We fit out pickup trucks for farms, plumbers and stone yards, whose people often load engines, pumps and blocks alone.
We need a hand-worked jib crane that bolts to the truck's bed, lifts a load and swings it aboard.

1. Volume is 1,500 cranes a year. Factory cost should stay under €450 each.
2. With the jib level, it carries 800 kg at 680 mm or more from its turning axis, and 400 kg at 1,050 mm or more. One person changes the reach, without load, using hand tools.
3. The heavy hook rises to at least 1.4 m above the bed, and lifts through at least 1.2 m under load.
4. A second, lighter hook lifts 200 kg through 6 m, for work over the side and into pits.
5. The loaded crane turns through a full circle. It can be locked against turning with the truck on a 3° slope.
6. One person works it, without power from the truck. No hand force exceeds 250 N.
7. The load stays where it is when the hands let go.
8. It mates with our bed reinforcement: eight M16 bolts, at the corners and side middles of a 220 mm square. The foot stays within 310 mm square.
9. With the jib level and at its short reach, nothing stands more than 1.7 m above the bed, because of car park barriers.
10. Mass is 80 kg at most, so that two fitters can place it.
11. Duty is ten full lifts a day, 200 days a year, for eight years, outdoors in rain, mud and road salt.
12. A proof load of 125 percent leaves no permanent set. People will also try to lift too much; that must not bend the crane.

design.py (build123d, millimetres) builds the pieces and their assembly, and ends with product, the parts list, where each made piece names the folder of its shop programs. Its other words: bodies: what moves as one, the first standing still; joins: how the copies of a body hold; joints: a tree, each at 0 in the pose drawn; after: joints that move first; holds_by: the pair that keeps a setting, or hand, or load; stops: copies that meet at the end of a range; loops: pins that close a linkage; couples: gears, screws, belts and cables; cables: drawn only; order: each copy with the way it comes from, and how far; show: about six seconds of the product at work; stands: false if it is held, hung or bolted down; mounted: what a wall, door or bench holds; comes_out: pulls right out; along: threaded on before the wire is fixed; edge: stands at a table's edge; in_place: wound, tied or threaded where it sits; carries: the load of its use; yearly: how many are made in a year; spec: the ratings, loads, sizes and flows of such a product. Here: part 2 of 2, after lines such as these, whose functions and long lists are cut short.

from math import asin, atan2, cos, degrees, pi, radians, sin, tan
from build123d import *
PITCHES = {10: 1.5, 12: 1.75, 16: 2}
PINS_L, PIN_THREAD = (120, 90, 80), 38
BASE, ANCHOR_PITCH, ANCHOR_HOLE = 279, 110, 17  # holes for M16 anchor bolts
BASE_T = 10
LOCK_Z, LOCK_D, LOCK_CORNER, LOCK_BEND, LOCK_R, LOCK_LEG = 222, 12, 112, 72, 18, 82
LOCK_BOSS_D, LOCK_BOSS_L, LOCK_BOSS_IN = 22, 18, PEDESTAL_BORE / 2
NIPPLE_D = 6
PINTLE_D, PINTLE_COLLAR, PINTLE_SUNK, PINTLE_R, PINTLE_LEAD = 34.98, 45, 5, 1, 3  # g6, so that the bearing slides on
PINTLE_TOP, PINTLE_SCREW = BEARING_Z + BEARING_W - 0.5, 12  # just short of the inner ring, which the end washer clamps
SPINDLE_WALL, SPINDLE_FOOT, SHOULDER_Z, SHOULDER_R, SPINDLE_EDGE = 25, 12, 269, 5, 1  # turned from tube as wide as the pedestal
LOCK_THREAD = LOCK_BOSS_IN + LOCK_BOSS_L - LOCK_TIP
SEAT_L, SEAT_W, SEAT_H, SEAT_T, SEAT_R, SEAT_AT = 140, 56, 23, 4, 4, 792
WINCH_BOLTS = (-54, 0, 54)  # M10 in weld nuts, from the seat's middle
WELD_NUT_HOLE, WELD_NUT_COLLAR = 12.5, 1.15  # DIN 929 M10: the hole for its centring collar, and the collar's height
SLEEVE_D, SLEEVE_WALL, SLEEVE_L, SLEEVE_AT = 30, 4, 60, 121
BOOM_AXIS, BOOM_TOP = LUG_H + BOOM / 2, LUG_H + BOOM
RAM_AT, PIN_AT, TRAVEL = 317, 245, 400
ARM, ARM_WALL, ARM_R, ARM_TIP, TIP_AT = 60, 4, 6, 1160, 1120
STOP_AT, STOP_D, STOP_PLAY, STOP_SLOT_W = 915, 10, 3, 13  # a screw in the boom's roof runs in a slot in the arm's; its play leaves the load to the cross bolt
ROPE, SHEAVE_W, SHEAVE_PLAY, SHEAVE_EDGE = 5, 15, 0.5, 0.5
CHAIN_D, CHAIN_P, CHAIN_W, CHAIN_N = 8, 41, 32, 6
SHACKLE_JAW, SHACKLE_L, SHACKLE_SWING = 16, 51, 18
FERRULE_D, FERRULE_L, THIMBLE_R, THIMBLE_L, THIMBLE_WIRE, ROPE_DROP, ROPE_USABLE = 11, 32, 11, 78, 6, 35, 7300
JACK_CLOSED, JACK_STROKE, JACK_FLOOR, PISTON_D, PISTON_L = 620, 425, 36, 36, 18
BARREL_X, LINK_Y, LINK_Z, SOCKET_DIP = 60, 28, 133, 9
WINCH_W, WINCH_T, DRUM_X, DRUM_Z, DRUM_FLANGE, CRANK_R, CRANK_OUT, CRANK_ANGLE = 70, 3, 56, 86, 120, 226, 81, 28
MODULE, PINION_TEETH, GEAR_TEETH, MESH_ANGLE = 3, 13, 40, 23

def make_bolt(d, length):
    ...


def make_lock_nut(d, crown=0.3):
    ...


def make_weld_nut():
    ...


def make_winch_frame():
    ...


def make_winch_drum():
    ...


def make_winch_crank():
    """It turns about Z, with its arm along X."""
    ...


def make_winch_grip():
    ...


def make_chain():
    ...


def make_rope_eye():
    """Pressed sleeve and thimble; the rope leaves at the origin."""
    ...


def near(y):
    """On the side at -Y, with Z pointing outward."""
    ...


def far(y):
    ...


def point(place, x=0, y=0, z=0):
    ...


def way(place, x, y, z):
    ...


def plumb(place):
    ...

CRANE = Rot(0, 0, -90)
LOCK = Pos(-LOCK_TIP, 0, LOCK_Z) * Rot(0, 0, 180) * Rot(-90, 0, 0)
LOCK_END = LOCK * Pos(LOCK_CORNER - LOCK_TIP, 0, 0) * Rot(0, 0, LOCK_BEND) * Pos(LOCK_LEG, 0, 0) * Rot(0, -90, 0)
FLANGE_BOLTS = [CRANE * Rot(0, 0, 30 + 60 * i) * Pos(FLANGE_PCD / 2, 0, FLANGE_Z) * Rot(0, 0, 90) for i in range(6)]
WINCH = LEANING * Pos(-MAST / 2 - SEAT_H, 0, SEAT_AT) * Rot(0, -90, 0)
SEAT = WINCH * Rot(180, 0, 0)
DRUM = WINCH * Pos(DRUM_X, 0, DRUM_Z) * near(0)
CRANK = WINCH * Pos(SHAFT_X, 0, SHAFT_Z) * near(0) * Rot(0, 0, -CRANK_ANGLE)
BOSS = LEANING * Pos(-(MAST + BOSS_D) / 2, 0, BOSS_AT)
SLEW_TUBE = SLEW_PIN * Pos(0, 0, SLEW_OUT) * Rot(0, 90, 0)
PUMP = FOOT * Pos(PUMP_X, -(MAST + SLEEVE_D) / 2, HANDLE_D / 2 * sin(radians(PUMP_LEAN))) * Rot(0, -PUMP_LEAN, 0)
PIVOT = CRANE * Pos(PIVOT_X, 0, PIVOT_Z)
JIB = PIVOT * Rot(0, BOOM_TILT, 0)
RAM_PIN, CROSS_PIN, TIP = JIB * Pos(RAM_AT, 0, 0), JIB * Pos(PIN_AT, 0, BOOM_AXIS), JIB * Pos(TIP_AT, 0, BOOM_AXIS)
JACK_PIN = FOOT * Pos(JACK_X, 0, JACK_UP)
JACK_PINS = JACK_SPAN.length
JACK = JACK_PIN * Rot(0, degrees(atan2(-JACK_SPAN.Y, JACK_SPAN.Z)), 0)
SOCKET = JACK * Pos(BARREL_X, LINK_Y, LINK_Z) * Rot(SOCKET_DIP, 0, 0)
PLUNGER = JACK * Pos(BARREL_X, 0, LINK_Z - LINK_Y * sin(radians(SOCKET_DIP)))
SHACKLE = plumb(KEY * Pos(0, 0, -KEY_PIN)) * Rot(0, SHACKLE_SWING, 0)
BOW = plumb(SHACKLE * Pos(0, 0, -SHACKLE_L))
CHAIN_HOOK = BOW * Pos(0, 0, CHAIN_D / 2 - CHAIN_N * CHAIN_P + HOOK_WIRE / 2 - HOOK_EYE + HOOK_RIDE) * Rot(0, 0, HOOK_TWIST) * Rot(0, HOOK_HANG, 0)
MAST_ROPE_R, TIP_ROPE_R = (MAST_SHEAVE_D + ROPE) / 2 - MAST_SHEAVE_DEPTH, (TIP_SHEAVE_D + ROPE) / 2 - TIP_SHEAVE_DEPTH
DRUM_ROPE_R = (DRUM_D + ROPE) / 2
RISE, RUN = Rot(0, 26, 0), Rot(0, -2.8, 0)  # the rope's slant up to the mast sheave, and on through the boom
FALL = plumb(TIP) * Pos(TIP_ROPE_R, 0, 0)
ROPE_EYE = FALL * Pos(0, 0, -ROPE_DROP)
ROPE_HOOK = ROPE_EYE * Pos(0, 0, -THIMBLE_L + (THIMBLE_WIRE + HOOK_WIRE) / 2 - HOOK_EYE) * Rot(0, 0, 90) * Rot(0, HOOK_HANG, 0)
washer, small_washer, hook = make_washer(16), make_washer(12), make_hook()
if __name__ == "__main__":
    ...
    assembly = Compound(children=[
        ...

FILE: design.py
        SHACKLE * near(SHACKLE_JAW / 2 + CHAIN_D) * make_bolt(10, 45),  # Shackle bolt-1
        SHACKLE * far(SHACKLE_JAW / 2 + CHAIN_D) * make_lock_nut(10),  # Shackle nut-1
        BOW * Pos(0, 0, CHAIN_D / 2) * make_chain(),  # Chain-1
        CHAIN_HOOK * hook,  # Chain hook-1
        WINCH * make_winch_frame(),  # Winch frame-1
        DRUM * make_winch_drum(),  # Winch drum-1
        CRANK * make_winch_crank(),  # Winch crank-1
        CRANK * Pos(CRANK_R, 0, CRANK_OUT) * make_winch_grip(),  # Winch grip-1

        *[WINCH * Pos(x, 0, WINCH_T) * make_bolt(10, 20) for x in WINCH_BOLTS],  # Winch bolt
        *[SEAT * Pos(x, 0, SEAT_T) * make_weld_nut() for x in WINCH_BOLTS],  # Weld nut
        JIB * Pos(STOP_AT, 0, BOOM_TOP) * make_weld_nut(),  # Weld nut-4
        JIB * Pos(STOP_AT, 0, BOOM_TOP + 8) * make_bolt(STOP_D, 20),  # Stop screw-1
        ROPE_EYE * make_rope_eye(),  # Rope eye-1
        ROPE_HOOK * hook,  # Rope hook-1
    ])


def made(name, material, finish, **more):
    return {name: {"folder": name.lower().replace(" ", "_"), "material": material, "finish": finish, **more}}


def bought(name, what, **more):
    return {name: {"bought": what, **more}}


def thread(male, d, start, end):
    return [{"male": male, "d": d, "pitch": PITCHES[d], "from": start, "to": end}]


def bolt(name, what, d, length, threaded):
    return bought(name, what, material="bolt steel 10.9", finish="zinc steel", threads=thread(True, d, [0, 0, threaded - length], [0, 0, -length]))


def copies(name, *numbers):
    return [f"{name}-{n}" for n in numbers]


def put(names, side=None, travel=0):
    return {"put": names, "from": side, "travel": travel} if side else {"put": names}


def hinge(name, on, moves, place, **more):
    return {"name": name, "type": "hinge", "on": on, "moves": moves, "at": point(place), "axis": NEAR, **more}


def slide(name, on, moves, place, axis, start, end, **more):
    return {"name": name, "type": "slide", "on": on, "moves": moves, "at": point(place), "axis": axis, "range": [start, end], **more}


S235, S355, CHROME_MOLY = "mild steel S235", "structural steel S355", "alloy steel 42CrMo4"
COMPOSITE = "mild steel strip with sintered bronze and PTFE lining"
YELLOW, BLACK = "#f2a71e paint", "black paint"
JACK_UNIT = f"clevis-base ram jack 5 t, side hand pump, release valve, overload valve set and sealed at 36 kN, {JACK_CLOSED} closed, stroke {JACK_STROKE}"
WINCH_UNIT = "hand winch 500 kg on the first layer, 290 kg on the fifth, narrow frame, load brake, 3.1:1, for 10 m of 5 mm rope"
BEARING_UNIT = "spherical roller bearing 22207, 35 x 72 x 23, packed with grease"
CHAIN_UNIT = "grade 80 chain leg 8 mm, 6 long links, with latched eye hook, 1 t"
ROPE_UNIT = "wire rope 5 mm, 7 x 19, 10 m, with pressed sleeve, thimble and latched eye hook"  # four turns stay on the drum at full travel
UP, DOWN, NEAR, FAR = [0, 0, 1], [0, 0, -1], [-1, 0, 0], [1, 0, 0]
AHEAD, ABOVE, BELOW, BEHIND = way(JIB, 1, 0, 0), way(JIB, 0, 0, 1), way(JIB, 0, 0, -1), way(WINCH, 0, 0, 1)
SIX, FOUR = range(1, 7), range(1, 5)
RAM_IN, RAM_OUT = JACK_CLOSED - JACK_PINS, JACK_CLOSED + JACK_STROKE - JACK_PINS
ROPE_PER_DEGREE, GEAR_RATIO = DRUM_ROPE_R * pi / 180, PINION_TEETH / GEAR_TEETH
UNLOCKED = {"lock": 1440}  # four turns draw the tip out of its hole
HOOK_CLEAR = {"crank": 2520}  # rope is paid out before the boom is tilted or run out
PAID_OUT = HOOK_CLEAR["crank"] * GEAR_RATIO * ROPE_PER_DEGREE

product = {
    "name": "Truck jib crane",
    "yearly": 1500,
    "pieces": {
        **made("Base plate", S355, YELLOW), **made("Pedestal", S355, YELLOW), **made("Gusset", S355, YELLOW),
        **made("Lock boss", S235, YELLOW, threads=thread(False, LOCK_D, [0, 0, 0], [0, 0, LOCK_BOSS_L])),
        **made("Lock screw", "bolt steel 23MnB4", "zinc steel", threads=thread(True, LOCK_D, [0, 0, 0], [LOCK_THREAD, 0, 0])),
        **made("Pintle", S355, YELLOW, threads=thread(False, PINTLE_SCREW, [0, 0, -PINTLE_SUNK], [0, 0, PINTLE_TOP - BASE_T])),
        **made("Spindle", S355, YELLOW), **made("Swivel flange", S355, YELLOW),
        **made("Mast flange", S355, YELLOW), **made("Mast", S355, YELLOW), **made("Mast head", S235, YELLOW),
        **made("Jack bracket", S355, YELLOW), **made("Winch seat", S355, YELLOW),
        **made("Handle boss", S235, YELLOW), **made("Handle sleeve", S235, YELLOW),
        **made("Slewing pin", S355, YELLOW), **made("Slewing handle", S355, YELLOW), **made("Pump handle", S355, YELLOW),
        **made("Lock grip", "rubber EPDM", "black rubber"), **made("Slewing grip", "rubber EPDM", "black rubber", folder="pump_grip"),
        **made("Pump grip", "rubber EPDM", "black rubber"),
        **made("Boom", S355, YELLOW), **made("Lug", S355, YELLOW), **made("Post", S355, YELLOW), **made("Truss strap", S355, YELLOW),
        **made("Extension", S355, BLACK), **made("Pad", S355, BLACK), **made("Keyhole plate", "wear steel 450 HB", BLACK),
        **made("Mast sheave", "steel C45", "zinc steel"), **made("Tip sheave", "steel C45", "zinc steel"),
        **made("Mast spacer", "acetal (POM)", "black plastic"), **made("Pivot spacer", "acetal (POM)", "black plastic"),
        **made("Tip spacer", S235, "zinc steel"),
        **bought("Grease nipple", "long grease nipple M6, straight", material="zinc steel", finish="zinc steel",
                 threads=[{"male": True, "d": NIPPLE_D, "pitch": 1, "from": [0, 0, -5.5], "to": [0, 0, 0]}]),
        **bought("Swivel bush", "wrapped composite bush 85 x 90 x 30", material=COMPOSITE, finish="tin-plated steel"),
        **bought("Bearing inner", BEARING_UNIT, material="bearing steel 100Cr6", finish="steel"),
        **bought("Bearing outer", BEARING_UNIT, material="bearing steel 100Cr6", finish="steel"),
        **bought("Bore circlip", "bore circlip DIN 472 72 x 2.5, groove 75 x 2.65", material="spring steel", finish="blackened spring steel"),
        **bought("End washer", "large washer DIN 440 R for M12, 44 x 4", material=S235, finish="zinc steel"),
        **bolt("End screw", "hexagon screw ISO 4017 M12x25, 10.9, with DIN 267-28 locking patch", PINTLE_SCREW, 25, 25),
        **bought("Flange bolt", "ISO4017 M10x40 10.9"),
        **bought("Flange washer", "hardened washer ISO 7089 M10, 300 HV", material="steel C45", finish="zinc steel"),
        **bought("Flange nut", "full-height all-metal lock nut ISO 7042 M10, class 10", material="nut steel, class 10", finish="zinc steel",
                 threads=thread(False, 10, [0, 0, 0], [0, 0, 10])),  # tightened to 65 Nm, which keeps the flanges shut under the proof load
        **bolt("Pivot pin", "hexagon bolt ISO 4014 M16x120, 10.9", 16, PINS_L[0], PIN_THREAD),
        **bolt("Jack pin", "hexagon bolt ISO 4014 M16x90, 10.9", 16, PINS_L[1], PIN_THREAD),
        **bolt("Ram pin", "hexagon bolt ISO 4014 M16x80, 10.9", 16, PINS_L[2], PIN_THREAD),
        **bolt("Extension bolt", "hexagon bolt ISO 4014 M12x90, 10.9", 12, 90, 30), **bought("Extension nut", "ISO7040 M12"),
        **bolt("Tip bolt", "hexagon bolt ISO 4014 M12x80, 10.9", 12, 80, 30),
        **bought("Washer M16", "ISO7089 M16"), **bought("Pin nut", "ISO7040 M16"),
        **bought("Washer M12", "ISO7089 M12"), **bought("Lock nut M12", "ISO7040 M12"),
        **bought("Disc spring", "conical disc spring 25 x 12.2 x 1.5, 2.05 free, 2900 N as fitted at 1.65", material="spring steel 51CrV4", finish="phosphated, dark grey"),
        **bolt("Winch bolt", "hexagon screw ISO 4017 M10x20, 10.9, with DIN 267-28 locking patch", 10, 20, 20),
        **bolt("Stop screw", "hexagon screw ISO 4017 M10x20, 10.9, with DIN 267-28 locking patch", STOP_D, 20, 20),
        **bought("Weld nut", "hexagon weld nut DIN 929 M10", material=S235, finish=YELLOW, threads=thread(False, 10, [0, 0, -WELD_NUT_COLLAR], [0, 0, 8])),
        **bought("Mast bush", "wrapped composite bush 16 x 18 x 15", material=COMPOSITE, finish="tin-plated steel"),
        **bought("Tip bush", "wrapped composite bush 12 x 14 x 15", material=COMPOSITE, finish="tin-plated steel"),
        **bought("Jack body", JACK_UNIT, material="steel", finish=YELLOW, grams=6400),
        **bought("Jack ram", JACK_UNIT, material="steel", finish="chrome"),
        **bought("Jack socket", JACK_UNIT, material="steel", finish=YELLOW),
        **bought("Jack plunger", JACK_UNIT, material="steel", finish="chrome"),
        **bought("Winch frame", WINCH_UNIT, material="steel", finish="zinc steel", grams=1400),
        **bought("Winch drum", WINCH_UNIT, material="steel", finish="zinc steel", grams=1800),
        **bought("Winch crank", WINCH_UNIT, material="steel", finish="zinc steel"),
        **bought("Winch grip", WINCH_UNIT, material="PP", finish="black plastic"),
        **bought("Shackle", "alloy dee shackle 8 mm for an M10 bolt, 1 t", material=CHROME_MOLY, finish="zinc steel"),
        **bolt("Shackle bolt", "short-threaded hexagon bolt M10 x 45, sold with the shackle", 10, 45, 15), **bought("Shackle nut", "ISO7040 M10"),
        **bought("Chain", CHAIN_UNIT, material=CHROME_MOLY, finish="zinc steel"),
        **bought("Chain hook", CHAIN_UNIT, material=CHROME_MOLY, finish="zinc steel"),
        **bought("Rope eye", ROPE_UNIT, material="steel", finish="zinc steel"),
        **bought("Rope hook", ROPE_UNIT, material=CHROME_MOLY, finish="zinc steel"),
    },

    "bodies": {
        "pedestal": ["Base plate-1"],
        "lock": ["Lock screw-1", "Lock grip-1"],
        "mast": ["Spindle-1", "Bearing outer-1", "Bore circlip-1", "Swivel flange-1", "Mast flange-1", *copies("Flange bolt", *SIX),
                 *copies("Flange washer", *range(1, 13)), *copies("Flange nut", *SIX), "Mast-1", "Mast head-1", *copies("Jack bracket", 1, 2),
                 "Winch seat-1", "Handle boss-1", "Handle sleeve-1", "Pivot pin-1", "Jack pin-1", *copies("Washer M16", 1, 2, 4, 5),
                 *copies("Pin nut", 1, 2), *copies("Pivot spacer", 1, 2), *copies("Mast spacer", 1, 2),
                 "Winch frame-1", *copies("Winch bolt", 1, 2, 3), *copies("Weld nut", 1, 2, 3)],
        "slewing handle": ["Slewing pin-1", "Slewing handle-1", "Slewing grip-1", "Disc spring-1", "Washer M12-1", "Lock nut M12-1"],
        "pump handle": ["Pump handle-1", "Pump grip-1"],
        "boom": ["Boom-1", *copies("Lug", *FOUR), "Post-1", "Truss strap-1", "Ram pin-1", *copies("Washer M16", 3, 6), "Pin nut-3",
                 "Weld nut-4", "Stop screw-1"],
        "cross bolt": ["Extension bolt-1", "Washer M12-2"],
        "cross nut": ["Extension nut-1"],
        "extension": ["Extension-1", "Pad-1", "Keyhole plate-1", "Tip bolt-1", "Washer M12-3", "Lock nut M12-2", *copies("Tip spacer", 1, 2)],
        "mast sheave": ["Mast sheave-1", "Mast bush-1"],
        "tip sheave": ["Tip sheave-1", "Tip bush-1"],
        "jack": ["Jack body-1"], "ram": ["Jack ram-1"], "socket": ["Jack socket-1"], "plunger": ["Jack plunger-1"],
        "drum": ["Winch drum-1"],
        "crank": ["Winch crank-1", "Winch grip-1"],  # the grip spins freely on the crank's spindle
        "shackle": ["Shackle-1", "Shackle bolt-1", "Shackle nut-1"],
        "chain": ["Chain-1", "Chain hook-1"], "rope hook": ["Rope eye-1", "Rope hook-1"],  # every link and both hooks swing freely
    },

    "joins": [
        # MIG fillets as thick as the thinner wall; 8 at the mast's top and under the swivel flange, which has a second bead
        # inside its bore; the pintle only from below. The mast's foot is bevelled and welded through its full wall, before
        # the jack brackets go on. The weld nuts are projection welded. No bead or bevel is drawn
        *[[a, b, "weld"] for a, others in (
            ("Base plate-1", ["Pintle-1", "Pedestal-1", *copies("Gusset", *FOUR)]),
            ("Pedestal-1", ["Lock boss-1", *copies("Gusset", *FOUR)]),
            ("Swivel flange-1", ["Spindle-1"]),
            ("Mast flange-1", ["Mast-1", *copies("Jack bracket", 1, 2)]),
            ("Mast-1", ["Mast head-1", *copies("Jack bracket", 1, 2), "Winch seat-1", "Handle boss-1", "Handle sleeve-1"]),
            ("Winch seat-1", copies("Weld nut", 1, 2, 3)),
            ("Slewing pin-1", ["Slewing handle-1"]),
            ("Boom-1", [*copies("Lug", *FOUR), "Post-1", "Truss strap-1", "Weld nut-4"]),
            ("Post-1", ["Truss strap-1"]),
            ("Pad-1", ["Extension-1", "Keyhole plate-1"])) for b in others],
        # The grips are stretched on over grip cement
        ["Lock grip-1", "Lock screw-1", "press"], ["Slewing grip-1", "Slewing handle-1", "press"], ["Pump grip-1", "Pump handle-1", "press"],
        ["Mast bush-1", "Mast sheave-1", "press"], ["Tip bush-1", "Tip sheave-1", "press"],
        ["Swivel bush-1", "Pedestal-1", "press"], ["Bearing outer-1", "Spindle-1", "press"],  # the bearing's seat is N7
        ["Bore circlip-1", "Spindle-1", "snap"],
        ["Rope hook-1", "Rope eye-1", "linked"], ["Chain hook-1", "Chain-1", "linked"],
    ],
    "joints": [
        {"name": "lock", "type": "screw", "on": "pedestal", "moves": "lock", "at": point(LOCK), "axis": NEAR, "pitch": PITCHES[LOCK_D],
         "range": [0, 5400], "comes_out": True},
        {"name": "slew", "type": "hinge", "on": "pedestal", "moves": "mast", "at": [0, 0, SHOULDER_Z], "axis": UP,
         "after": UNLOCKED, "holds_by": ["Lock screw-1", "Spindle-1"]},
        hinge("handle", "mast", "slewing handle", BOSS, axis=FAR, range=[-5, 110], holds_by=["Disc spring-1", "Handle boss-1"]),
        slide("take handle", "mast", "pump handle", PUMP, way(PUMP, 0, 0, 1), 0, SLEEVE_AT + SLEEVE_L + 2, comes_out=True),
        hinge("jack", "mast", "jack", JACK_PIN),  # jack and lift follow the ram, whose stops end their swing
        slide("ram", "jack", "ram", JACK, way(JACK, 0, 0, 1), RAM_IN, RAM_OUT, after=HOOK_CLEAR, holds_by=["Jack ram-1", "Jack body-1"]),
        hinge("lift", "mast", "boom", PIVOT),
        hinge("pump", "jack", "socket", SOCKET, axis=way(SOCKET, -1, 0, 0), range=[0, 35], holds_by="hand"),
        slide("plunger", "jack", "plunger", PLUNGER, way(JACK, 0, 0, 1), 0, 17),
        {"name": "cross nut", "type": "screw", "on": "cross bolt", "moves": "cross nut", "at": point(CROSS_PIN), "axis": FAR,
         "pitch": PITCHES[12], "range": [0, 3960], "comes_out": True},
        slide("cross bolt", "boom", "cross bolt", CROSS_PIN, NEAR, 0, 100, comes_out=True, after={"cross nut": 3960}),
        slide("extend", "boom", "extension", CROSS_PIN, AHEAD, 0, TRAVEL + STOP_PLAY, after={**HOOK_CLEAR, "cross nut": 3960, "cross bolt": 100},
              holds_by=["Extension bolt-1", "Extension-1"]),
        hinge("mast sheave", "mast", "mast sheave", PIVOT, axis=FAR),
        hinge("tip sheave", "extension", "tip sheave", TIP, axis=FAR),
        hinge("crank", "mast", "crank", CRANK, range=[0, ROPE_USABLE / ROPE_PER_DEGREE / GEAR_RATIO], holds_by=["Winch crank-1", "Winch frame-1"]),
        hinge("drum", "mast", "drum", DRUM, axis=FAR),
        {"name": "hoist", "type": "cord", "on": "extension", "moves": "rope hook", "at": point(FALL, z=-ARM / 2), "axis": DOWN, "range": [0, ROPE_USABLE]},
        hinge("shackle", "extension", "shackle", SHACKLE, slack=True),
        hinge("chain", "shackle", "chain", BOW, slack=True),
    ],
    "loops": [
        {"between": ["ram", "boom"], "at": point(RAM_PIN), "axis": NEAR},
        {"between": ["plunger", "socket"], "type": "slot", "at": point(SOCKET, 0, -LINK_Y), "axis": way(SOCKET, 1, 0, 0), "along": FAR},
    ],
    "stops": [*[{"joint": "ram", "at": end, "between": ["Jack ram-1", "Jack body-1"]} for end in (RAM_IN, RAM_OUT)],
              {"joint": "extend", "at": TRAVEL + STOP_PLAY, "between": ["Stop screw-1", "Extension-1"]}],
    "couples": [
        {"follows": "drum", "drive": "crank", "ratio": GEAR_RATIO, "between": ["Winch drum-1", "Winch crank-1"]},
        # The ratio is that of the outer layer of rope, and falls as the drum empties
        {"follows": "hoist", "drive": "drum", "ratio": ROPE_PER_DEGREE, "drum": "Winch drum-1"},
    ],
    "cables": [{"d": ROPE, "finish": "zinc steel", "through": [
        ["mast", point(plumb(DRUM) * RISE, -DRUM_ROPE_R), way(CRANE * RISE, 0, 0, 1)],
        ["mast", point(PIVOT * RISE, -MAST_ROPE_R), way(CRANE * RISE, 0, 0, 1)],
        ["boom", point(JIB * RUN, 0, 0, MAST_ROPE_R), way(JIB * RUN, 1, 0, 0)],
        ["extension", point(TIP * RUN, 0, 0, TIP_ROPE_R), way(JIB * RUN, 1, 0, 0)],
        ["extension", point(FALL), DOWN], ["extension", point(FALL, z=-ARM / 2), DOWN], ["rope hook", point(ROPE_EYE), DOWN]]}],
    "order": [
        put(["Base plate-1"]), put(["Pintle-1"], UP, 30), put(["Pedestal-1"], UP, 50), put(copies("Gusset", *FOUR), UP, 300),
        put(["Lock boss-1"], NEAR, 30),
        {"group": "swivel", "steps": [
            put(["Swivel flange-1"]), put(["Spindle-1"], DOWN, 30), put(["Bearing inner-1", "Bearing outer-1"], DOWN, 40), put(["Bore circlip-1"], DOWN, 20)]},
        {"group": "seat", "steps": [put(["Winch seat-1"]), put(copies("Weld nut", 1, 2, 3), way(SEAT, 0, 0, 1), 30)]},
        {"group": "mast", "steps": [
            put(["Mast flange-1"]), put(["Mast-1"], UP, 30), put(copies("Jack bracket", 1, 2), [0, -1, 0], 60), put(["Mast head-1"], UP, 30),
            put(["@seat"], BEHIND, 30), put(["Handle boss-1"], BEHIND, 30), put(["Handle sleeve-1"], NEAR, 30)]},
        {"group": "boom", "steps": [put(["Boom-1"]), put(copies("Lug", *FOUR), BELOW, 30), put(["Post-1"], ABOVE, 30), put(["Truss strap-1"], ABOVE, 100),
                                    put(["Weld nut-4"], ABOVE, 30)]},
        {"group": "mast sheave", "steps": [put(["Mast sheave-1"]), put(["Mast bush-1"], NEAR, 30)]},
        {"group": "tip sheave", "steps": [put(["Tip sheave-1"]), put(["Tip bush-1"], NEAR, 30)]},
        {"group": "extension", "steps": [
            put(["Extension-1"]), put(["Pad-1"], BELOW, 30), put(["Keyhole plate-1"], BELOW, 30),
            put(["@tip sheave"], AHEAD, 90), put(copies("Tip spacer", 1, 2), AHEAD, 90), put(["Tip bolt-1"], NEAR, 90),
            put(["Washer M12-3"], FAR, 30), put(["Lock nut M12-2"], FAR, 30)]},
        {"group": "slewing handle", "steps": [
            put(["Slewing pin-1"]), put(["Slewing handle-1"], way(SLEW_TUBE, 0, 0, 1), 30), put(["Slewing grip-1"], way(SLEW_TUBE, 0, 0, 1), 90)]},
        {"group": "pump handle", "steps": [put(["Pump handle-1"]), put(["Pump grip-1"], way(PUMP, 0, 0, 1), 90)]},
        {"group": "lock", "steps": [put(["Lock screw-1"]), put(["Lock grip-1"], way(LOCK_END, 0, 0, -1), 80)]},
        put(["Grease nipple-1"], FAR, 20), put(["Swivel bush-1"], UP, 50), put(["@swivel"], UP, 270),
        put(["End washer-1"], UP, 300), put(["End screw-1"], UP, 320), put(["@lock"], NEAR, 40), put(["@mast"], UP, 30),
        *[{"put": [f"Flange {name}-{n + more}"], "path": [[0, 0, z], way(place, 0, -150, 0)]} for n, place in enumerate(FLANGE_BOLTS, 1)
          for name, more, z in (("washer", 6, 2), ("bolt", 0, 41), ("washer", 0, -20), ("nut", 0, -20))],
        put(["@mast sheave"], UP, 100), put(["@boom"], UP, 90), put(copies("Mast spacer", 1, 2), [0, -1, -0.5], 90),
        put(copies("Pivot spacer", 1, 2), [0, -1, 0], 70),
        # The lock nuts of the three pins, the cross bolt and the tip bolt are only run up snug: the bolts work in shear.
        put(["Washer M16-1"], NEAR, 20), put(["Pivot pin-1"], NEAR, 140), put(["Washer M16-4"], FAR, 50), put(["Pin nut-1"], FAR, 50),
        put(["Jack body-1", "Jack ram-1", "Jack socket-1", "Jack plunger-1"], [0, -1, -0.1], 100),
        put(copies("Washer M16", 2, 3), NEAR, 20), put(["Jack pin-1", "Ram pin-1"], NEAR, 110),
        put(copies("Washer M16", 5, 6), FAR, 50), put(copies("Pin nut", 2, 3), FAR, 50),
        put(["@extension"], AHEAD, 860), put(["Stop screw-1"], ABOVE, 40), put(["Washer M12-2"], NEAR, 20), put(["Extension bolt-1"], NEAR, 100), put(["Extension nut-1"], FAR, 30),
        put(["@slewing handle"], NEAR, 100), put(["Disc spring-1"], FAR, 30), put(["Washer M12-1"], FAR, 30), put(["Lock nut M12-1"], FAR, 30),
        put(["Winch frame-1", "Winch drum-1", "Winch crank-1", "Winch grip-1"], BEHIND, 60),
        put(copies("Winch bolt", 1, 2), BEHIND, 150),
        {"put": ["Winch bolt-3"], "path": [way(WINCH, 0, 0, 21), way(WINCH, 100, 0, 0), way(WINCH, 0, 0, 200)]},
        # The chain's first link is slipped over the shackle's eye before the shackle goes on the plate
        put(["Shackle-1"], DOWN, 40), {"put": ["Chain-1", "Chain hook-1"], "in_place": "threaded"}, put(["Shackle bolt-1"], NEAR, 50),
        put(["Shackle nut-1"], FAR, 30),
        put(["Rope eye-1", "Rope hook-1"], DOWN, 50), put(["@pump handle"], way(PUMP, 0, 0, 1), 200),
    ],
    "show": [
        {"move": {**HOOK_CLEAR, "mast sheave": degrees(PAID_OUT / MAST_ROPE_R), "tip sheave": degrees(PAID_OUT / TIP_ROPE_R)},
         "seconds": 2, "steady": True},
        {"move": {"pump": 35}, "seconds": 0.4},
        {"move": {"pump": 0, "ram": 80, "shackle": 3, "chain": -18}, "seconds": 0.6},
        {"move": {"pump": 35}, "seconds": 0.4},
        {"move": {"pump": 0, "ram": 160, "shackle": -12}, "seconds": 0.6},
        {"move": {**UNLOCKED, "handle": 90}, "seconds": 1},
        {"move": {"slew": 90}, "seconds": 1.2},
        {"move": {"ram": -130, "shackle": 43}, "seconds": 1.2},
    ],
    "carries": [{"on": ["Chain hook-1"], "newtons": 8900}],  # half of it with the extension run out
    "stands": False, "mounted": ["Base plate-1"], "edge": [0, -1, BASE / 2],  # bolted down at the edge of a truck's bed
    "spec": {"size": [None, None, 1495], "grams": 72000, "loads": [{"on": "Rope hook-1", "newtons": 2230, "way": DOWN}],
             "work": [{"drive": "crank", "by": "arm", "out": "hoist", "travel": ROPE_USABLE, "newtons": 2230}]},
}
